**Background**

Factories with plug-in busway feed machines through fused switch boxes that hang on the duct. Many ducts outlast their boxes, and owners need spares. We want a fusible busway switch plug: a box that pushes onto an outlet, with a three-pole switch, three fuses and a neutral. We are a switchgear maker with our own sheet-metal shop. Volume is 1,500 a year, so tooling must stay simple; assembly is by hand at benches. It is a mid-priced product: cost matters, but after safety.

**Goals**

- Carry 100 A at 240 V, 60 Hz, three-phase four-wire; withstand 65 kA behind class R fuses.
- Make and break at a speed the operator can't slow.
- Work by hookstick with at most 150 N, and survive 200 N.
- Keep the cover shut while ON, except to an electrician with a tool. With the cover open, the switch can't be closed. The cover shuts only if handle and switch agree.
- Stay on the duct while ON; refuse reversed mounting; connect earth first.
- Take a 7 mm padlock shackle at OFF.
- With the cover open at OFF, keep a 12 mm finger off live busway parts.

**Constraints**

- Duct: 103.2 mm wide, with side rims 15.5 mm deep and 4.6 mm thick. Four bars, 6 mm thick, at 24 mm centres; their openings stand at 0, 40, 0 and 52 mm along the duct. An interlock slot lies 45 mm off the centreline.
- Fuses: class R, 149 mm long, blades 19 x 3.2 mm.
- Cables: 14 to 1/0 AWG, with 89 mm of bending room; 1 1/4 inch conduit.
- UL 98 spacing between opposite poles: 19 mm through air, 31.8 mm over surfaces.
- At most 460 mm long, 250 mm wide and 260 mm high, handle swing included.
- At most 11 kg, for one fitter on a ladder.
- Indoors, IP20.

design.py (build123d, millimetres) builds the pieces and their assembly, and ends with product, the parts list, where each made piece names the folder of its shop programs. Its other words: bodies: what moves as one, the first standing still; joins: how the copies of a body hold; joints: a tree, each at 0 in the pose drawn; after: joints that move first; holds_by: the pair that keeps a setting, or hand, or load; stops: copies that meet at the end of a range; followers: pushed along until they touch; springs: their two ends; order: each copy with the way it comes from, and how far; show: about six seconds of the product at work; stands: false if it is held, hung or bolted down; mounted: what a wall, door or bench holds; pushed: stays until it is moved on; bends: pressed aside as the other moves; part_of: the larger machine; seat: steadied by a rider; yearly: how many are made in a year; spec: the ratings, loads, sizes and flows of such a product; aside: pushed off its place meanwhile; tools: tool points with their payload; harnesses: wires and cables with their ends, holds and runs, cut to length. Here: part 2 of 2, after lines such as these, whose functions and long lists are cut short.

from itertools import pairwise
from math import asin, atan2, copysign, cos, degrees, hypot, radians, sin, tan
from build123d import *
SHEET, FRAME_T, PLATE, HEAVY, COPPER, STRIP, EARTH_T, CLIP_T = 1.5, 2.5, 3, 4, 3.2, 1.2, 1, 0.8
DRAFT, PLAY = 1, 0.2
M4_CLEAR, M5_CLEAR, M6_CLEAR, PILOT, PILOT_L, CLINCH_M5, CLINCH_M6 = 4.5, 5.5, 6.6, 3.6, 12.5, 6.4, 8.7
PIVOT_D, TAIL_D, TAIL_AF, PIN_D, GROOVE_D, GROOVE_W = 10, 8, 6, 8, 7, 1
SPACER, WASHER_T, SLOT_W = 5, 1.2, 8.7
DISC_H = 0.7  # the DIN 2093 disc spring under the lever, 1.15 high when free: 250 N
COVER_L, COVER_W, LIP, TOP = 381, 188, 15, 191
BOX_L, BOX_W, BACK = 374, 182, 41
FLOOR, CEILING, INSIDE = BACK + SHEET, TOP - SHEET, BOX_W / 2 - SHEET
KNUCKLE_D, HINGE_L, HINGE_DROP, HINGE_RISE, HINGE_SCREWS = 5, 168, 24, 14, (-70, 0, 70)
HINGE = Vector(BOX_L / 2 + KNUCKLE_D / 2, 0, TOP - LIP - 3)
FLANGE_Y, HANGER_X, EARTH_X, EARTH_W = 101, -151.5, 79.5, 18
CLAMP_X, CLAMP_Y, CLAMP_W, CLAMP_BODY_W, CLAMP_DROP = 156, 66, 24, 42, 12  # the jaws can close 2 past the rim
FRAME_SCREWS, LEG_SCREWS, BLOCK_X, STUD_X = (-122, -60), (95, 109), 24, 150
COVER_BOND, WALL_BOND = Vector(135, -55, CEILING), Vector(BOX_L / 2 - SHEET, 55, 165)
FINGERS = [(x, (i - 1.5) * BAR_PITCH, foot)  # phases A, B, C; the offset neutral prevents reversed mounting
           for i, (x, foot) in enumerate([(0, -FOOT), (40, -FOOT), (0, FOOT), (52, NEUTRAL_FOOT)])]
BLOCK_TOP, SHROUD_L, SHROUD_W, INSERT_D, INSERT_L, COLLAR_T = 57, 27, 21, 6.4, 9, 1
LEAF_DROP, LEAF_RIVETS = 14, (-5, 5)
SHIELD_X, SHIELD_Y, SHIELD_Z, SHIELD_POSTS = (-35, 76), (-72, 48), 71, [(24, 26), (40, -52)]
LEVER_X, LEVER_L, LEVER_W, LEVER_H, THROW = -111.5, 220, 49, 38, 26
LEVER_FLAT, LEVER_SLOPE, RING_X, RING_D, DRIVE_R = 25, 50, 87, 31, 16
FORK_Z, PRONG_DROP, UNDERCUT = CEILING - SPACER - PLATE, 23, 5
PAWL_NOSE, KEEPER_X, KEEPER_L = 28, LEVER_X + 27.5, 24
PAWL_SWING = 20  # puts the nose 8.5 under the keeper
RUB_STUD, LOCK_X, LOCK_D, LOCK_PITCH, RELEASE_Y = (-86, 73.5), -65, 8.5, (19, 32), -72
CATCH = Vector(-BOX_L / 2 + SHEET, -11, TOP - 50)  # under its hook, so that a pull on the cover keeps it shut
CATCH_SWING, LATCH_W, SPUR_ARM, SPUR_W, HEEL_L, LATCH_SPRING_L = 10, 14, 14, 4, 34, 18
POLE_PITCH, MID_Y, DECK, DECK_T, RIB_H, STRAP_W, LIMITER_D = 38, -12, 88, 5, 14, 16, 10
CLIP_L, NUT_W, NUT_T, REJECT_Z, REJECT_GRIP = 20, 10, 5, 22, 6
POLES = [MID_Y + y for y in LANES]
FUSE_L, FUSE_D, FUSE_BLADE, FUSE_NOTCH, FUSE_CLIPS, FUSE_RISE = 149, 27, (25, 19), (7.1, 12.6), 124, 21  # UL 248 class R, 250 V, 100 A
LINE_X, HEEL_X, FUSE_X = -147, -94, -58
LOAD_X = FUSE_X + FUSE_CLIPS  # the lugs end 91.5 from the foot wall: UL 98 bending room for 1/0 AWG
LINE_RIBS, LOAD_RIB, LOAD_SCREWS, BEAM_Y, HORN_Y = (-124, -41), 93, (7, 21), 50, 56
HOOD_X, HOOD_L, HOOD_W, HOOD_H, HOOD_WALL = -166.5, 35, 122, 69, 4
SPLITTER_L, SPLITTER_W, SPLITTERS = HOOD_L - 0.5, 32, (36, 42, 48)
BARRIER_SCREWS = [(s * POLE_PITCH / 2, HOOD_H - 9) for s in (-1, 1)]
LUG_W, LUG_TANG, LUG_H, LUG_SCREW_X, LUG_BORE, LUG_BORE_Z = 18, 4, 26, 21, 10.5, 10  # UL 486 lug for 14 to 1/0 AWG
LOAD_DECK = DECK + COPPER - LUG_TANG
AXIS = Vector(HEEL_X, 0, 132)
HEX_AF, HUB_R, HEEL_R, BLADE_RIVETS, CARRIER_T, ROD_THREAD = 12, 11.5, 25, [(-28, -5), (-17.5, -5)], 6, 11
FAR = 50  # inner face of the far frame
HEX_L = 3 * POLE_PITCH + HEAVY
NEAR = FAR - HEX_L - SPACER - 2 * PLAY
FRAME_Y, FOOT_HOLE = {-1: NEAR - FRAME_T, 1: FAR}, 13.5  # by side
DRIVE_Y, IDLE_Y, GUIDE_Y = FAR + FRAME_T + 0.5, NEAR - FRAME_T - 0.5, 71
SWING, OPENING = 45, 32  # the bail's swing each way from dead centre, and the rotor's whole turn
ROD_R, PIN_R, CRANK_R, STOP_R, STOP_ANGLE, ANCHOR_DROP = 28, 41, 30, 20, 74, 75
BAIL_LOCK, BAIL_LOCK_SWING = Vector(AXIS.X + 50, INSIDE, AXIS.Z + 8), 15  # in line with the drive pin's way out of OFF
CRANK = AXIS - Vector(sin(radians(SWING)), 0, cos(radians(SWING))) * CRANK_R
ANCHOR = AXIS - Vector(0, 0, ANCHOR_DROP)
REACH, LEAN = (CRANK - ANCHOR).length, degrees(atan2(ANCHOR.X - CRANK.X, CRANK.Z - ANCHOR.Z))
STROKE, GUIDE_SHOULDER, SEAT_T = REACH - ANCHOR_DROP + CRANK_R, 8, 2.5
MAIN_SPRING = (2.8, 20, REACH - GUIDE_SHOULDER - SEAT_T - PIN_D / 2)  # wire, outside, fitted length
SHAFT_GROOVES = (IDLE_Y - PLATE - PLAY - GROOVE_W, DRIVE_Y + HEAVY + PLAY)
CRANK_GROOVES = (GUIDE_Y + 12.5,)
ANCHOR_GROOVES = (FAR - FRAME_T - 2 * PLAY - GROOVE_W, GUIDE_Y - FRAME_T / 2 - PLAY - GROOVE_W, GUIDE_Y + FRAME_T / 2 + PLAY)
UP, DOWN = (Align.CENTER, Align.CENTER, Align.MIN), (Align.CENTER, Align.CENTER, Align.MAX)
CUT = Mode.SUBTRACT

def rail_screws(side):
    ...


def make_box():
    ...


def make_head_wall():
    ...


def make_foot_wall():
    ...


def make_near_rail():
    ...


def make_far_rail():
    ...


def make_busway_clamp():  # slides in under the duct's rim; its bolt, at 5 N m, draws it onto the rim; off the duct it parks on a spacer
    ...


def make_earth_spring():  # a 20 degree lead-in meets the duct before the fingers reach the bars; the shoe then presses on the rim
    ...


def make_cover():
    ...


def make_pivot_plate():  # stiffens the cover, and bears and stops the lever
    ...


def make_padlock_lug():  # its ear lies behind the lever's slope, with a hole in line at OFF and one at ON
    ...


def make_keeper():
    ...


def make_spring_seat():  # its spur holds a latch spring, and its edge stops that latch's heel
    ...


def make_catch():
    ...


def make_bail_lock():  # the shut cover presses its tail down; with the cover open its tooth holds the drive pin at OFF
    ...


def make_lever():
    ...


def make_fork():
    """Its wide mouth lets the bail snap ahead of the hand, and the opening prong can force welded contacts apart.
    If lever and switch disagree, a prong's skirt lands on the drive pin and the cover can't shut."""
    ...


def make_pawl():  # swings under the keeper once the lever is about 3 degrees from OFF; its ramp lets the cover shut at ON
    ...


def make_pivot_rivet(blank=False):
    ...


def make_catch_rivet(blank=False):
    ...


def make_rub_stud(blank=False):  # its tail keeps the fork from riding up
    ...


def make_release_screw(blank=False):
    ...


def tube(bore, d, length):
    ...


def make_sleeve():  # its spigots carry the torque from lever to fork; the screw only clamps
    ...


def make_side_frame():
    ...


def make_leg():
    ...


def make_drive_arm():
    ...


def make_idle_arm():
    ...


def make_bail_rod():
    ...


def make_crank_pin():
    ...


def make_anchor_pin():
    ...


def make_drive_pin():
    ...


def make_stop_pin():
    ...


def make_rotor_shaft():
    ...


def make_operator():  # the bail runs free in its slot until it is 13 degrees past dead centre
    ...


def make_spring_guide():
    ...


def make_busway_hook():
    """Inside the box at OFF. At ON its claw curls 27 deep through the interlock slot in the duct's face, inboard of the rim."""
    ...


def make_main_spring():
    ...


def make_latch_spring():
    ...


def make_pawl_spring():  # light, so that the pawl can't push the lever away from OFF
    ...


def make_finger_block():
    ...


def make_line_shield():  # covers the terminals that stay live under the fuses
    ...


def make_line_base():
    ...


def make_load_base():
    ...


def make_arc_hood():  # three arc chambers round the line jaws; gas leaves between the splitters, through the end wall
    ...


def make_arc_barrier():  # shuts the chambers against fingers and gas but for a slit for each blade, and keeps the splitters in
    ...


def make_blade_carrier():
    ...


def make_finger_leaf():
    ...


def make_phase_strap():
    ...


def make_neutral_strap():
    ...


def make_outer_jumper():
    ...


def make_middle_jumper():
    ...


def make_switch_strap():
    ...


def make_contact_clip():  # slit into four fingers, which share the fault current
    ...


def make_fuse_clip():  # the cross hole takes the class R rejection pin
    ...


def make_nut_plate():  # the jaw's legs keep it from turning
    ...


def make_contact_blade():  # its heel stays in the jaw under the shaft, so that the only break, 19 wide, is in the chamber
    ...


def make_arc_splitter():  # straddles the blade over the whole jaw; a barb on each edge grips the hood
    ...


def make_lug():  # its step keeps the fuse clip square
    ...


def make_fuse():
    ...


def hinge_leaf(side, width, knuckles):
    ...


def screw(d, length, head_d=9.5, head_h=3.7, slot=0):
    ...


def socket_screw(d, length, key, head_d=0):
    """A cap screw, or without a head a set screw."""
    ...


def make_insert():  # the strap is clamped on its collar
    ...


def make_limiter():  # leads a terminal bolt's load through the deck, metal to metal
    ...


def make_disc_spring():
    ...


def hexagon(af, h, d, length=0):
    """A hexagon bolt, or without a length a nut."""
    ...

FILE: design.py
def solid_rivet(d, grip):
    with BuildPart() as p:
        with BuildSketch(Plane.XZ):
            r, h = 0.875 * d, 0.6 * d
            with BuildLine():
                TangentArc((0, h), (r, 0), tangent=(1, 0))
                Polyline((r, 0), (d / 2, 0), (d / 2, -grip), (r, -grip))
                TangentArc((0, -grip - h), (r, -grip), tangent=(1, 0))
                Line((0, h), (0, -grip - h))
            make_face()
        revolve(axis=Axis.Z)
    return p.part


def clinch_nut(d, shank, body, h):
    with BuildPart() as p:
        Cylinder(body / 2, h, align=UP)
        Cylinder(shank / 2, 0.9, align=DOWN)
        Hole(d / 2)
    return p.part


def make_e_clip():
    with BuildPart() as p:
        add(tube(GROOVE_D, 14, 0.9))
        with Locations((7, 0)):
            Box(14, 5.8, 2, mode=CUT)
    return p.part


# ---------------------------------------------------------------- places

FLIP, TO_X, TO_Y, FROM_X, FROM_Y = Rot(X=180), Rot(Y=90), Rot(X=-90), Rot(Y=-90), Rot(X=90)
AT_LEVER = Pos(LEVER_X, 0, TOP + DISC_H) * Rot(Z=-THROW)
AT_PAWL = Pos(LEVER_X, RELEASE_Y, FORK_Z)
AT_DRIVE = [AT_LEVER * Pos(Y=y) for y in (-DRIVE_R, DRIVE_R)]
AT_BAIL, AT_ROTOR = Pos(AXIS) * Rot(Y=SWING), Pos(AXIS) * Rot(Y=OPENING)
AT_GUIDE = Pos(ANCHOR) * Pos(Y=GUIDE_Y) * Rot(Y=180 - LEAN)
AT_SPRING = AT_GUIDE * Pos(Z=-GUIDE_SHOULDER - MAIN_SPRING[2])
AT_CATCH, AT_LOCK = Pos(CATCH) * TO_X, Pos(BAIL_LOCK) * FROM_Y
SEAT_OFF = LATCH_W / 2 + LATCH_SPRING_L
AT_SEATS = [Plane(CATCH + (0, SEAT_OFF, SPUR_ARM), (0, -1, 0), (1, 0, 0)).location,
            Pos(LEVER_X - SEAT_OFF, RELEASE_Y + SPUR_ARM, CEILING) * FLIP, AT_LOCK * Pos(SEAT_OFF, SPUR_ARM) * Rot(Z=180)]
AT_LATCH_SPRINGS = [at * Pos(Z=SPACER + PLATE / 2) * TO_X for at in AT_SEATS]
AT_CLAMPS = [Pos(x, s * CLAMP_Y, BACK - SHEET) * Rot(Z=90 - 90 * s) for s in (-1, 1) for x in (-CLAMP_X, CLAMP_X)]
AT_EARTH = [Pos(EARTH_X, s * FLANGE_Y, BACK - SHEET) * Rot(Z=90 - 90 * s) for s in (-1, 1)]
AT_BONDS = [Pos(WALL_BOND) * FROM_X, Pos(COVER_BOND) * FLIP]
AT_FRAME_SCREWS = [Pos(x, y, FLOOR) for s in (-1, 1) for x, y in rail_screws(s)[:4]]
AT_FINGERS = [Pos(x, y, BLOCK_TOP) * Rot(Z=0 if foot > 0 else 180) for x, y, foot in FINGERS]
AT_FEET = [Pos(x, y + foot, BLOCK_TOP) for x, y, foot in FINGERS]
AT_TERMINALS = [at * Pos(Z=COPPER + t) for at, t in zip(AT_FEET, (COPPER, COPPER, COPPER, LUG_TANG))]
AT_JAWS = [Pos(x, y, DECK + COPPER) for x in (LINE_X, HEEL_X, FUSE_X, LOAD_X) for y in POLES]
AT_LUGS = [*[Pos(LOAD_X, y, LOAD_DECK) for y in POLES], Pos(STUD_X, 0, FLOOR) * Rot(Z=90), AT_FEET[3] * Pos(Z=COPPER)]
AT_BOLTS = [at * Pos(Z=-t - DECK_T - COLLAR_T) * FLIP for at, t in zip(AT_JAWS, [COPPER] * 9 + [LUG_TANG] * 3)]
AT_HINGE_SCREWS = [Pos(BOX_L / 2, y, HINGE.Z - HINGE_DROP) for y in HINGE_SCREWS]
SIDES = (Pos(Y=NEAR - FRAME_T) * FROM_Y, Pos(Y=FAR + FRAME_T) * TO_Y)
AT_TAPPING = [*[Pos(x, 0, DECK - RIB_H / 2) * side for side in SIDES for x in LINE_RIBS],
              *[Pos(LOAD_RIB, 0, LOAD_DECK - z) * side for side in SIDES for z in LOAD_SCREWS],
              *[Pos(HOOD_X - HOOD_WALL, MID_Y + y, DECK - RIB_H / 2) * FROM_X for y in (-HORN_Y, HORN_Y)],
              *[Pos(*rail_screws(side)[-1], BACK - SHEET) * FLIP for side in (-1, 1)],
              *[Pos(x, y, SHIELD_Z + SHEET) for x, y in SHIELD_POSTS],
              *[Pos(HOOD_X + HOOD_L + SHEET, MID_Y + y, DECK + z) * TO_X for y, z in BARRIER_SCREWS]]
AT_SPACERS = [AT_CATCH, Pos(AXIS) * Pos(Y=FAR - HEX_L) * FROM_Y, AT_LOCK]
AT_CLIPS = [Pos(centre) * Pos(Y=y + 0.05) * TO_Y
            for centre, grooves in ((AXIS, SHAFT_GROOVES), (CRANK, CRANK_GROOVES), (ANCHOR, ANCHOR_GROOVES)) for y in grooves]


def each(places, piece):
    return [at * piece for at in places]


if __name__ == "__main__":
    assembly = Compound(children=[
        Pos(Z=BACK) * make_box(),  # Box-1
        Pos(-BOX_L / 2, 0, FLOOR) * make_head_wall(),  # Head wall-1
        Pos(BOX_L / 2, 0, FLOOR) * Rot(Z=180) * make_foot_wall(),  # Foot wall-1
        Pos(Z=BACK) * make_near_rail(),  # Near rail-1
        Pos(Z=BACK) * make_far_rail(),  # Far rail-1
        Pos(KEEPER_X, -INSIDE, FORK_Z + PLATE + 1.2) * make_keeper(),  # Keeper-1
        *each(AT_CLAMPS, make_busway_clamp()),  # Busway clamp
        *each(AT_CLAMPS, FLIP * tube(6.4, 12, CLAMP_DROP)),  # Clamp spacer
        *each(AT_CLAMPS, Pos(Z=-CLAMP_DROP - HEAVY) * FLIP * hexagon(10, 4, 6, 25)),  # Clamp bolt
        *each(AT_CLAMPS, Pos(Z=2 * SHEET) * clinch_nut(6, CLINCH_M6, 11, 4)),  # Clamp nut
        *each(AT_EARTH, make_earth_spring()),  # Earth spring
        *each(AT_EARTH, Pos(Z=SHEET) * solid_rivet(6, SHEET + EARTH_T)),  # Earth rivet
        Pos(STUD_X, 0, BACK) * tube(0, 5, 12),  # Earth stud-1
        *each(AT_BONDS, tube(0, 5, 10)),  # Bond stud
        *each(AT_BONDS, Pos(Z=1) * hexagon(8, 6.2, 5)),  # Bond nut
        Pos(CATCH) * Pos(X=SPACER) * make_catch(),  # Catch-1
        AT_LOCK * Pos(Z=SPACER) * make_bail_lock(),  # Bail lock-1
        *each([AT_CATCH, AT_LOCK], Pos(Z=SPACER + PLATE + PLAY) * make_catch_rivet()),  # Catch rivet
        *each(AT_SEATS, make_spring_seat()),  # Spring seat
        *each(AT_LATCH_SPRINGS[::2], make_latch_spring()),  # Latch spring
        AT_LATCH_SPRINGS[1] * make_pawl_spring(),  # Pawl spring-1
        *each(AT_SPACERS, tube(10.5, 20, SPACER)),  # Spacer
        *each([Pos(LEVER_X, y, FORK_Z + PLATE) for y in (0, RELEASE_Y)], tube(10.5, 20, SPACER - FRAME_T)),  # Thrust washer
        Pos(Z=TOP) * make_cover(),  # Cover-1
        Pos(LEVER_X, 0, CEILING) * make_pivot_plate(),  # Pivot plate-1
        Pos(HINGE) * hinge_leaf(-1, HINGE_DROP + 8, 4),  # Hinge fixed leaf-1
        Pos(HINGE) * hinge_leaf(1, HINGE_RISE, 3),  # Hinge moving leaf-1
        *each(AT_HINGE_SCREWS, Pos(X=-SHEET) * FROM_X * clinch_nut(5, CLINCH_M5, 8.7, 2)),  # Hinge nut
        *each(AT_HINGE_SCREWS, Pos(X=SHEET) * TO_X * screw(5, 6)),  # Hinge screw
        Pos(LOCK_X, 0, TOP) * make_padlock_lug(),  # Padlock lug-1
        Pos(*RUB_STUD, TOP) * make_rub_stud(),  # Rub stud-1
        AT_LEVER * make_lever(),  # Lever-1
        AT_LEVER * Pos(Z=PLATE) * make_pivot_rivet(),  # Pivot rivet-1
        *each(AT_DRIVE, Pos(Z=PLATE) * Rot(Z=-30) * screw(4, 25, 8, 2.4, 1.2)),  # Lever screw
        *each(AT_DRIVE, FLIP * make_sleeve()),  # Sleeve
        *each(AT_DRIVE, Pos(Z=FORK_Z - TOP - DISC_H) * FLIP * tube(4.3, 12, 1.6)),  # Lever washer
        *each(AT_DRIVE, Pos(Z=FORK_Z - TOP - DISC_H - 1.6) * FLIP * hexagon(7, 5, 4)),  # Lever nut
        Pos(LEVER_X, 0, TOP) * make_disc_spring(),  # Disc spring-1
        Pos(LEVER_X, 0, FORK_Z) * make_fork(),  # Fork-1
        AT_PAWL * make_pawl(),  # Pawl-1
        Pos(LEVER_X, RELEASE_Y, TOP + 2 * PLAY) * make_release_screw(),  # Release screw-1
        *each([Pos(AXIS.X, y, FLOOR) for y in FRAME_Y.values()], make_side_frame()),  # Side frame
        *each([Pos(LOAD_RIB, y, FLOOR) for y in FRAME_Y.values()], make_leg()),  # Leg
        *each(AT_FRAME_SCREWS, Pos(Z=-2 * SHEET) * FLIP * screw(5, 8)),  # Frame screw
        *each(AT_FRAME_SCREWS, Pos(Z=FRAME_T) * clinch_nut(5, CLINCH_M5, 8.7, 2)),  # Frame nut
        *each(AT_TAPPING, screw(4.2, 13, 8, 3.5)),  # Tapping screw
        AT_ROTOR * Pos(Y=FAR) * TO_Y * make_rotor_shaft(),  # Rotor shaft-1
        AT_ROTOR * Pos(Y=FAR) * make_operator(),  # Operator-1
        *each([AT_ROTOR * Pos(Y=y + COPPER / 2) for y in POLES], make_blade_carrier()),  # Blade carrier
        *each([AT_ROTOR * Pos(Y=y) * FROM_Y for y in POLES], make_contact_blade()),  # Contact blade
        *each([AT_ROTOR * Pos(x, y - COPPER / 2, z) * FROM_Y for y in POLES for x, z in BLADE_RIVETS], solid_rivet(4, COPPER + CARRIER_T)),  # Blade rivet
        AT_BAIL * Pos(Y=DRIVE_Y) * make_drive_arm(),  # Drive arm-1
        AT_BAIL * Pos(Y=IDLE_Y - PLATE) * make_idle_arm(),  # Idle arm-1
        AT_BAIL * Pos(0, IDLE_Y, ROD_R) * TO_Y * make_bail_rod(),  # Bail rod-1
        AT_BAIL * Pos(0, IDLE_Y - PLATE, ROD_R) * FROM_Y * screw(5, 12),  # Bail screw-1
        AT_BAIL * Pos(0, DRIVE_Y, PIN_R) * TO_Y * make_drive_pin(),  # Drive pin-1
        Pos(CRANK) * Pos(Y=FAR) * TO_Y * make_crank_pin(),  # Crank pin-1
        Pos(ANCHOR) * Pos(Y=FAR) * TO_Y * make_anchor_pin(),  # Anchor pin-1
        Pos(AXIS) * Rot(Y=STOP_ANGLE) * Pos(0, FAR + FRAME_T, STOP_R) * FROM_Y * make_stop_pin(),  # Stop pin-1
        *each(AT_CLIPS, make_e_clip()),  # E-clip
        AT_GUIDE * make_spring_guide(),  # Spring guide-1
        AT_SPRING * make_main_spring(),  # Main spring-1
        AT_SPRING * FLIP * tube(13, 24, SEAT_T),  # Seat washer-1
        Pos(ANCHOR) * Pos(Y=FAR - PLAY) * Rot(Y=-LEAN) * make_busway_hook(),  # Busway hook-1
        Pos(Z=FLOOR) * make_finger_block(),  # Finger block-1
        Pos(Z=SHIELD_Z) * make_line_shield(),  # Line shield-1
        *each(AT_FEET, FLIP * make_insert()),  # Insert
        *each(AT_FINGERS[:3], make_phase_strap()),  # Phase strap
        AT_FINGERS[3] * make_neutral_strap(),  # Neutral strap-1
        *each([at * Pos(Z=-LEAF_DROP) * Rot(Z=a) for at in AT_FINGERS for a in (0, 180)], make_finger_leaf()),  # Finger leaf
        *each([at * Pos(x, COPPER / 2 + STRIP, -LEAF_DROP) * TO_Y for at in AT_FINGERS for x in LEAF_RIVETS], solid_rivet(3, COPPER + 2 * STRIP)),  # Leaf rivet
        *each([Pos(LINE_X, y, DECK + COPPER / 2) for y in POLES[::2]], make_outer_jumper()),  # Outer jumper
        Pos(LINE_X, MID_Y, DECK + COPPER / 2) * make_middle_jumper(),  # Middle jumper-1
        Pos(0, MID_Y, DECK) * make_line_base(),  # Line base-1
        Pos(0, MID_Y, LOAD_DECK) * make_load_base(),  # Load base-1
        Pos(HOOD_X, MID_Y, DECK) * make_arc_hood(),  # Arc hood-1
        Pos(HOOD_X + HOOD_L, MID_Y, DECK) * make_arc_barrier(),  # Arc barrier-1
        *each([Pos(HOOD_X, y, DECK + z) for y in POLES for z in SPLITTERS], make_arc_splitter()),  # Arc splitter
        *each([Pos(HEEL_X, y, DECK) for y in POLES], make_switch_strap()),  # Switch strap
        *each(AT_JAWS[:6], make_contact_clip()),  # Contact clip
        *each(AT_JAWS[6:], make_fuse_clip()),  # Fuse clip
        *each(AT_JAWS[6:9], Pos(0, REJECT_GRIP / 2, REJECT_Z) * TO_Y * solid_rivet(3, REJECT_GRIP)),  # Rejection pin
        *each(AT_BOLTS, make_limiter()),  # Compression limiter
        *each(AT_JAWS, Pos(Z=CLIP_T) * make_nut_plate()),  # Nut plate
        *each([*AT_BOLTS, *AT_TERMINALS, AT_LUGS[3] * Pos(Z=LUG_TANG)], tube(5.3, 11, WASHER_T)),  # Conical washer
        *each(AT_BOLTS[:9] + AT_TERMINALS, Pos(Z=WASHER_T) * socket_screw(5, 16, 4, 8.5)),  # Terminal bolt
        *each(AT_BOLTS[9:], Pos(Z=WASHER_T) * hexagon(8, 3.5, 5, 20)),  # Lug bolt
        *each(AT_LUGS, make_lug()),  # Lug
        AT_LUGS[3] * Pos(Z=LUG_TANG + WASHER_T) * Rot(Z=30) * hexagon(8, 4.7, 5),  # Lug nut-1
        *each(AT_LUGS, Pos(LUG_SCREW_X, 0, LUG_H + 5) * socket_screw(8, 20, 4)),  # Lug screw
        *each([Pos(FUSE_X + FUSE_CLIPS / 2, y, DECK + COPPER + FUSE_RISE) for y in POLES], make_fuse()),  # Fuse
    ])


# ---------------------------------------------------------------- product

def made(material, finish, *names, **more):
    return {n: {"folder": n.lower().replace(" ", "_"), "material": material, "finish": finish, **more} for n in names}


def some(name, first, last):
    return [f"{name}-{i}" for i in range(first, last + 1)]


def put(way, travel, *copies):
    """A step of assembly: the copies come from the side named."""
    return {"put": list(copies), "from": [int(way[0] + "1") * (way[1] == a) for a in "xyz"], "travel": travel}


def group(name, first, *steps):
    return {"group": name, "steps": [{"put": [first]}, *steps]}


def thread(male, d, pitch, length):
    return [{"male": male, "d": d, "pitch": pitch, "from": [0, 0, 0], "to": [0, 0, length]}]


def spring(copy, at, length, first, second):
    return {"copy": copy, "from": [first, at.position], "to": [second, (at * Pos(Z=length)).position]}


def finger(i, strap, out, back):
    return [group(f"finger {i}", strap, put(out, 10, f"Finger leaf-{2 * i - 1}"), put(back, 10, f"Finger leaf-{2 * i}"),
                  put(out, 40, *some("Leaf rivet", 2 * i - 1, 2 * i))), put("+z", 200, f"@finger {i}")]


GREY, ZINC, SILVER = "#6c726f paint", "zinc steel", "silver"
COVER_SWING = 180 - degrees(atan2(KNUCKLE_D / 2, HINGE_RISE) - asin((KNUCKLE_D / 2 - SHEET) / hypot(KNUCKLE_D / 2, HINGE_RISE)))

product = {
    "name": "Fusible busway switch plug, 100 A",
    "yearly": 1500,
    "pieces": {
        **made("steel DC01", GREY, "Box", "Head wall", "Foot wall", "Near rail", "Far rail", "Cover", "Keeper", "Spring seat", "Padlock lug"),
        **made("mild steel S235", GREY, "Pivot plate"),
        **made("mild steel S235", ZINC, "Lever", "Catch", "Leg", "Idle arm", "Bail rod", "Crank pin", "Anchor pin", "Stop pin",
               "Drive pin", "Bail lock", "Spring guide", "Busway hook", "Nut plate"),
        **made("structural steel S355", ZINC, "Fork", "Pawl", "Busway clamp", "Side frame", "Operator", "Drive arm"),
        **made("cold-heading steel C10C", ZINC, "Pivot rivet", "Catch rivet", "Release screw", set=True),
        **made("cold-heading steel C10C", GREY, "Rub stud", set=True),
        **made("free-cutting steel 11SMnPb30", ZINC, "Rotor shaft", "Sleeve"),
        **made("steel DC01", ZINC, "Arc splitter"),
        **made("spring steel", "blackened steel", "Main spring", "Latch spring", "Pawl spring"),
        **made("BMC", "#7a2a20 plastic", "Finger block", "Blade carrier"),
        **made("BMC", "black plastic", "Line base", "Load base", "Arc hood"),
        **made("vulcanised fibre", "dark grey plastic", "Line shield", "Arc barrier"),
        **made("copper ETP", SILVER, "Phase strap", "Neutral strap", "Outer jumper", "Middle jumper", "Switch strap", "Contact blade"),
        **made("beryllium copper", SILVER, "Finger leaf"),  # leaves and clips: mill-hardened C17410 strip
        **made("beryllium copper", SILVER, "Contact clip", "Fuse clip", flexible=True),
        **made("phosphor bronze", "tin", "Earth spring"),
        **made("aluminium 6101-T6", "tin", "Lug"),
        "Fuse": {"bought": "class R blade fuse 100 A 250 V", "finish": "#d8c9a0 plastic", "grams": 170},
        "Hinge fixed leaf": {"bought": "continuous steel hinge 168 x 1.5", "finish": GREY, "material": "steel DC01"},
        "Hinge moving leaf": {"bought": "continuous steel hinge 168 x 1.5", "finish": GREY, "material": "steel DC01"},
        "Lever screw": {"bought": "ISO 1580 slotted pan screw M4x25, yellow zinc", "finish": "brass", "material": "steel", "threads": thread(True, 4, 0.7, -25)},
        "Bond stud": {"bought": "ISO 13918 weld stud M5x10", "finish": "steel", "material": "mild steel S235", "threads": thread(True, 5, 0.8, 10)},
        "Clamp spacer": {"bought": "steel spacer 6.4 x 12 x 12", "finish": ZINC, "material": "steel"},
        "Insert": {"bought": "flanged knurled press-in insert M5 for thermosets", "finish": "brass", "material": "brass", "threads": thread(False, 5, 0.8, INSERT_L)},
        "Compression limiter": {"bought": "flanged steel compression limiter 5.3 x 10 x 5", "finish": ZINC, "material": "steel"},
        "Disc spring": {"bought": "DIN 2093 disc spring C 20 x 10.2 x 0.5", "finish": "blackened steel", "material": "spring steel"},
        "Lever washer": {"bought": "DIN 7349 thick washer M4", "finish": ZINC, "material": "steel"},
        "Conical washer": {"bought": "DIN 6796 conical spring washer M5", "finish": ZINC, "material": "spring steel"},
        "Spacer": {"bought": "bronze spacer 10.5 x 20 x 5", "finish": "bronze", "material": "sintered bronze"},
        "Thrust washer": {"bought": "bronze thrust washer 10.5 x 20 x 2.5", "finish": "bronze", "material": "sintered bronze"},
        "Earth rivet": {"bought": "RIVET 6x2.5", "finish": GREY},
        "Blade rivet": {"bought": "RIVET 4x9.2", "finish": "copper", "material": "copper"},
        "Rejection pin": {"bought": "RIVET 3x6"},
        "Leaf rivet": {"bought": "RIVET 3x5.6", "finish": "copper", "material": "copper"},
        **{name: {"bought": size} for name, size in {
            "Clamp bolt": "ISO4017 M6x25 with locking patch", "Clamp nut": "CLINCH M6", "Earth stud": "STUD M5x12", "Hinge nut": "CLINCH M5",
            "Hinge screw": "ISO7045 M5x6 with locking patch", "Frame screw": "ISO7045 M5x8 with locking patch", "Frame nut": "CLINCH M5",
            "Bail screw": "ISO7045 M5x12 with locking patch", "Lever nut": "ISO10511 M4", "Bond nut": "ISO7040 M5",
            "Tapping screw": "TAPPING 4.2x13 thread-cutting", "E-clip": "DIN6799 7",
            "Seat washer": "ISO7089 M12", "Terminal bolt": "ISO4762 M5x16", "Lug bolt": "ISO4017 M5x20", "Lug nut": "ISO4032 M5",
            "Lug screw": "ISO4026 M8x20"}.items()},
    },
    "bodies": {
        "case": ["Box-1"],
        "catch": ["Catch-1"],
        "lock": ["Bail lock-1"],
        "cover": ["Cover-1", "Hinge moving leaf-1", "Padlock lug-1", "Rub stud-1", "Spring seat-2", "Pawl spring-1", "Pivot plate-1",
                  "Disc spring-1", *some("Thrust washer", 1, 2), "Bond stud-2", "Bond nut-2"],
        "lever": ["Lever-1", "Fork-1", "Pivot rivet-1", *some("Lever screw", 1, 2), *some("Sleeve", 1, 2),
                  *some("Lever washer", 1, 2), *some("Lever nut", 1, 2)],
        "pawl": ["Pawl-1", "Release screw-1"],
        "bail": ["Drive arm-1", "Idle arm-1", "Bail rod-1", "Bail screw-1", "Drive pin-1", "Crank pin-1", "E-clip-3"],
        "rotor": ["Rotor shaft-1", "Operator-1", "Spacer-2", *some("E-clip", 1, 2), *some("Blade carrier", 1, 3),
                  *some("Contact blade", 1, 3), *some("Blade rivet", 1, 6)],
        "guide": ["Spring guide-1"],
        "seat": ["Seat washer-1", "Main spring-1"],
        "hook": ["Busway hook-1"],
    },
    "joins": [
        *[[f"{n}-1", "Box-1", "weld"] for n in ("Head wall", "Foot wall", "Near rail", "Far rail", "Keeper")],  # spot welds
        *[[n, "Cover-1", "weld"] for n in ("Hinge moving leaf-1", "Padlock lug-1", "Spring seat-2", "Pivot plate-1")],  # spot welds
        ["Bond stud-1", "Foot wall-1", "weld"], ["Bond stud-2", "Cover-1", "weld"],  # stud welds
        ["Spring seat-1", "Head wall-1", "weld"], ["Spring seat-3", "Box-1", "weld"],  # spot welds
        *[[n, "Drive arm-1", "weld"] for n in ("Bail rod-1", "Drive pin-1", "Crank pin-1")],  # TIG
        *[[n, "Side frame-2", "weld"] for n in ("Anchor pin-1", "Stop pin-1")],  # TIG on the outer face, dressed flush
        *[[n, "Box-1", "press"] for n in ["Earth stud-1", *some("Clamp nut", 1, 4)]],
        *[[n, "Foot wall-1", "press"] for n in some("Hinge nut", 1, 3)],
        *[[f"Frame nut-{2 * i + k}", n, "press"] for i, n in enumerate(("Side frame-1", "Leg-1", "Side frame-2", "Leg-2")) for k in (1, 2)],
        *[[n, "Finger block-1", "press"] for n in some("Insert", 1, 4)],
        *[[n, "Arc hood-1", "press"] for n in some("Arc splitter", 1, 9)],
        *[[f"Fuse clip-{i + k}", f"Fuse-{i}", "clamp"] for i in (1, 2, 3) for k in (0, 3)],
        ["Pivot rivet-1", "Fork-1", "stake"], ["Catch rivet-1", "Head wall-1", "stake"], ["Catch rivet-2", "Box-1", "stake"],
        ["Release screw-1", "Pawl-1", "stake"], ["Rub stud-1", "Cover-1", "stake"],
    ],
    "joints": [
        {"name": "catch", "type": "hinge", "on": "case", "moves": "catch", "at": CATCH + (SPACER, 0, 0), "axis": [-1, 0, 0], "range": [0, CATCH_SWING]},
        {"name": "cover", "type": "hinge", "on": "case", "moves": "cover", "at": HINGE, "axis": [0, 1, 0], "range": [0, COVER_SWING],
         "after": {"catch": CATCH_SWING}, "holds_by": "hand"},
        {"name": "lever", "type": "hinge", "on": "cover", "moves": "lever", "at": [LEVER_X, 0, TOP], "axis": [0, 0, 1], "range": [0, 2 * THROW],
         "holds_by": ["Disc spring-1", "Lever-1"]},  # 0.65 N m of drag
        {"name": "pawl", "type": "hinge", "on": "cover", "moves": "pawl", "at": [LEVER_X, RELEASE_Y, TOP], "axis": [0, 0, -1], "range": [0, PAWL_SWING]},
        {"name": "lock", "type": "hinge", "on": "case", "moves": "lock", "at": BAIL_LOCK - (0, SPACER, 0), "axis": [0, -1, 0], "range": [0, BAIL_LOCK_SWING]},
        {"name": "bail", "type": "hinge", "on": "case", "moves": "bail", "at": AXIS, "axis": [0, -1, 0], "range": [0, 2 * SWING]},
        {"name": "rotor", "type": "hinge", "on": "case", "moves": "rotor", "at": AXIS, "axis": [0, -1, 0], "range": [0, OPENING],
         "holds_by": ["Contact clip-4", "Contact blade-1"]},  # while the bail runs free
        {"name": "guide", "type": "hinge", "on": "case", "moves": "guide", "at": AT_GUIDE.position, "axis": [0, 1, 0], "range": [0, 2 * LEAN]},
        {"name": "seat", "type": "slide", "on": "guide", "moves": "seat", "at": AT_SPRING.position, "axis": (ANCHOR - CRANK).normalized(), "range": [0, STROKE]},
        {"name": "hook", "type": "hinge", "on": "case", "moves": "hook", "at": ANCHOR + (0, FAR - 1, 0), "axis": [0, 1, 0], "range": [0, 2 * LEAN]},
    ],
    "bends": [[f"Contact clip-{i + k}", f"Contact blade-{i}"] for i in (1, 2, 3) for k in (0, 3)],
    "followers": [
        {"joint": "pawl", "between": ["Pawl-1", "Fork-1"], "toward": 1},
        {"joint": "lock", "between": ["Bail lock-1", "Cover-1"], "toward": 1},
        {"joint": "bail", "between": ["Drive pin-1", "Fork-1"], "pushed": True},  # past dead centre the spring throws it ahead to its stop
        {"joint": "rotor", "between": ["Operator-1", "Bail rod-1"], "pushed": True},
        {"joint": "hook", "between": ["Busway hook-1", "Crank pin-1"], "pushed": True},
        {"joint": "guide", "between": ["Spring guide-1", "Crank pin-1"], "pushed": True},
        {"joint": "seat", "between": ["Seat washer-1", "Crank pin-1"], "toward": -1},
    ],
    "stops": [
        *[{"joint": "lever", "at": a, "between": ["Sleeve-1", "Pivot plate-1"]} for a in (0, 2 * THROW)],
        *[{"joint": "bail", "at": a, "between": ["Crank pin-1", "Side frame-2"]} for a in (0, 2 * SWING)],
        *[{"joint": "rotor", "at": a, "between": ["Operator-1", "Stop pin-1"]} for a in (0, OPENING)],
        {"joint": "catch", "at": 0, "between": ["Catch-1", "Spring seat-1"]},
        {"joint": "catch", "at": CATCH_SWING, "between": ["Catch-1", "Cover-1"]},
        {"joint": "pawl", "at": PAWL_SWING, "between": ["Pawl-1", "Spring seat-2"]},
        {"joint": "lock", "at": BAIL_LOCK_SWING, "between": ["Bail lock-1", "Spring seat-3"]},
        {"joint": "cover", "at": 0, "between": ["Cover-1", "Box-1"]},
    ],
    "springs": [
        spring("Main spring-1", AT_SPRING, MAIN_SPRING[2], "seat", "guide"),
        spring("Latch spring-1", AT_LATCH_SPRINGS[0], LATCH_SPRING_L, "case", "catch"),
        spring("Pawl spring-1", AT_LATCH_SPRINGS[1], LATCH_SPRING_L, "cover", "pawl"),
        spring("Latch spring-2", AT_LATCH_SPRINGS[2], LATCH_SPRING_L, "case", "lock"),
    ],
    "harnesses": [{
        "name": "Cover bond", "after": "Fuse-3",
        "ends": {"case": {"on": "Bond stud-1", "by": "ring M5", "at": WALL_BOND, "out": [0, -3, 1], "row": [-1, 0, 0]},
                 "cover": {"on": "Bond stud-2", "by": "ring M5", "at": COVER_BOND, "out": [1, 2, 0], "row": [0, 0, -1]}},
        "runs": [["case", 140, WALL_BOND - (35, 55, 15), "cover"]],
        "wires": [["PE", "case.1", "cover.1", "6 mm2 flex green-yellow"]],
    }],
    "order": [
        # The welded case
        {"put": ["Box-1"]}, put("-z", 15, "Earth stud-1"), put("+z", 160, *some("Clamp nut", 1, 4)),
        put("-z", 20, "Near rail-1", "Far rail-1"), put("+z", 50, "Keeper-1", "Spring seat-3"),
        group("head", "Head wall-1", put("+x", 20, "Spring seat-1")), put("-x", 30, "@head"),
        group("foot", "Foot wall-1", put("-x", 20, *some("Hinge nut", 1, 3), "Bond stud-1")), put("+x", 30, "@foot"),
        put("-y", 70, "Earth spring-1", *some("Busway clamp", 1, 2)), put("+y", 70, "Earth spring-2", *some("Busway clamp", 3, 4)),
        put("-x", 40, "Clamp spacer-1", "Clamp spacer-3"), put("+x", 40, "Clamp spacer-2", "Clamp spacer-4"),
        put("+z", 160, *some("Earth rivet", 1, 2)), put("-z", 50, *some("Clamp bolt", 1, 4)),
        *[put("+x", 20, n) for n in ("Spacer-1", "Catch-1", "Catch rivet-1", "Latch spring-1")],
        put("+z", 160, "Lug-4"), put("+z", 160, "Conical washer-17"), put("+z", 160, "Lug nut-1", "Lug screw-4"),
        # Fingers
        group("block", "Finger block-1", put("+z", 30, *some("Insert", 1, 4))), {"put": ["@block"], "path": [[0, 0, 40], [0, -10, 0], [0, 0, 130]]},
        put("-z", 60, *some("Tapping screw", 11, 12)),
        *finger(1, "Phase strap-1", "-y", "+y"), *finger(2, "Phase strap-2", "-y", "+y"),
        *finger(3, "Phase strap-3", "+y", "-y"), *finger(4, "Neutral strap-1", "+y", "-y"), put("+z", 140, "Lug-5"),
        # The switch, built on the bench
        *[group(f"pole {i}", f"Blade carrier-{i}", put("-y", 30, f"Contact blade-{i}"), put("+y", 30, *some("Blade rivet", 2 * i - 1, 2 * i)))
          for i in (1, 2, 3)],
        group("rotor", "Rotor shaft-1", *[put("+y", 140, f"@pole {i}") for i in (1, 2, 3)], put("+y", 20, "Operator-1"), put("-y", 20, "Spacer-2")),
        group("bail", "Drive arm-1", put("+y", 140, "Bail rod-1", "Drive pin-1", "Crank pin-1")),
        group("far frame", "Side frame-2", put("+y", 20, "Anchor pin-1", "Stop pin-1"), put("+z", 10, *some("Frame nut", 5, 6)),
              put("-y", 10, "Busway hook-1"), put("-x", 20, "E-clip-4")),
        *[group(name, first, put("+z", 10, *some("Frame nut", i, i + 1)))
          for name, first, i in (("near frame", "Side frame-1", 1), ("near leg", "Leg-1", 3), ("far leg", "Leg-2", 7))],
        group("hood", "Arc hood-1", put("+x", 50, *some("Arc splitter", 1, 9)), put("+x", 20, "Arc barrier-1"), put("+x", 20, *some("Tapping screw", 15, 16))),
        *[group(f"rejector {i}", f"Fuse clip-{i}", put("+y", 20, f"Rejection pin-{i}")) for i in (1, 2, 3)],
        group("switch", "Line base-1", put("-z", 20, *some("Compression limiter", 1, 9)), put("+z", 20, *some("Switch strap", 1, 3)),
              put("+z", 20, *some("Contact clip", 4, 6)), put("-x", 20, *some("Nut plate", 4, 6)),
              *[put("+z", 20, f"@rejector {i}") for i in (1, 2, 3)], put("+x", 20, *some("Nut plate", 7, 9)),
              put("-z", 20, *some("Conical washer", 1, 9)), put("-z", 30, *some("Terminal bolt", 1, 9)),
              {"put": ["Outer jumper-1", "Middle jumper-1", "Outer jumper-2"], "path": [[0, 0, 9.5], [-220, 0, 0]]},
              put("+z", 20, *some("Contact clip", 1, 3)), {"put": some("Nut plate", 1, 3), "path": [[0, 0, 4.9], [-30, 0, 0]]},
              put("+z", 40, "@rotor"), put("+y", 20, "@far frame"), put("+y", 20, *some("Tapping screw", 3, 4)),
              put("-y", 30, "@near frame"), put("-y", 20, *some("Tapping screw", 1, 2)),
              put("+y", 170, "@bail"), put("-y", 20, "Idle arm-1"), put("-y", 20, "Bail screw-1"), put("-x", 20, *some("E-clip", 1, 2), "E-clip-5"),
              group("strut", "Spring guide-1", *[{"put": [n], "from": (CRANK - ANCHOR).normalized(), "travel": 60} for n in ("Main spring-1", "Seat washer-1")]),
              put("+y", 40, "@strut"), put("-x", 20, "E-clip-3", "E-clip-6"),
              put("+z", 110, "@hood"), put("-x", 20, *some("Tapping screw", 9, 10))),
        {"put": ["@switch"], "path": [[8.5, 0, 29.5], [48.5, 1.5, 0], [0, 0, 130]]}, put("-z", 50, *[f"Frame screw-{i}" for i in (1, 2, 5, 6)]),
        put("+z", 140, *some("Conical washer", 13, 16)), put("+z", 150, *some("Terminal bolt", 10, 13), "Lug screw-5"),
        {"put": ["Line shield-1"], "path": [[0, 0, 3], [25, 0, 0], [0, 0, 130]]}, put("+z", 140, *some("Tapping screw", 13, 14)),
        *[put("-y", 15, n) for n in ("Spacer-3", "Bail lock-1", "Catch rivet-2", "Latch spring-2")],
        group("load", "Load base-1", put("-z", 30, *some("Compression limiter", 10, 12)), put("+z", 20, *some("Lug", 1, 3)),
              put("+z", 40, *some("Fuse clip", 4, 6), *some("Lug screw", 1, 3)), put("-x", 30, *some("Nut plate", 10, 12)),
              put("-z", 30, *some("Conical washer", 10, 12)), put("-z", 50, *some("Lug bolt", 1, 3)),
              put("-y", 30, "@near leg"), put("+y", 30, "@far leg"), put("-y", 20, *some("Tapping screw", 5, 6)), put("+y", 20, *some("Tapping screw", 7, 8))),
        put("+z", 160, "@load"), put("-z", 50, *[f"Frame screw-{i}" for i in (3, 4, 7, 8)]),
        {"put": some("Fuse", 1, 3), "path": [[0, 0, 25], [10, 0, 0], [0, 0, 75]]},
        put("-x", 20, "Bond nut-1"),
        # The cover
        group("cover", "Cover-1", put("+z", 10, "Padlock lug-1"), put("-z", 20, "Pivot plate-1", "Spring seat-2", "Bond stud-2"),
              put("+x", 20, "Hinge moving leaf-1", "Hinge fixed leaf-1"), put("+z", 20, "Rub stud-1"),
              put("+z", 20, "Disc spring-1", "Release screw-1"), put("+z", 40, "Lever-1"), put("+z", 30, "Pivot rivet-1"),
              put("-z", 30, *some("Thrust washer", 1, 2), *some("Sleeve", 1, 2)), put("-z", 30, "Fork-1"), put("+z", 20, *some("Lever screw", 1, 2)),
              put("-z", 30, "Pawl-1", *some("Lever washer", 1, 2), "Bond nut-2"), put("-z", 30, "Pawl spring-1", *some("Lever nut", 1, 2))),
        {**put("+z", 70, "@cover"), "aside": {"Catch-1": [0, 8, 0]}}, put("+x", 20, *some("Hinge screw", 1, 3)),
    ],
    "show": [{"move": {joint: to}, "seconds": seconds} for joint, to, seconds in [
        ("lever", 2 * THROW, 1.2), ("bail", 2 * SWING, 0.2), ("lever", 0, 1.2), ("bail", 0, 0.2),
        ("catch", CATCH_SWING, 0.3), ("cover", 120, 1.5), ("cover", 0, 1.5), ("catch", 0, 0.2)]],
    "stands": False,
    "mounted": ["Near rail-1", "Far rail-1"],
    "part_of": "plug-in busway",
    "spec": {
        "volts": 240, "amps": 100, "hz": 60, "ka": 65,  # the rejection pins admit only class R fuses
        "watts_lost": 45, "cooling": "AN", "ip": 20, "grams": 9500, "size": [None, None, 229],
        "mates": [["Near rail-1", "busway duct 103.2"], ["Finger block-1", "busway outlet"], ["Fuse clip-1", "class R 100 A 250 V clips"],
                  ["Box-1", "conduit knockout 1 1/4 in"]],
        "swap": {"pull": [0, 0, 1], "grip": "Box-1", "release": "lever", "live": False, "tools": True},
        "work": [{"drive": "lever", "by": "arm", "out": "rotor", "travel": OPENING}],
        "loads": [{"joint": "lever", "newtons": 200}],
    },
}
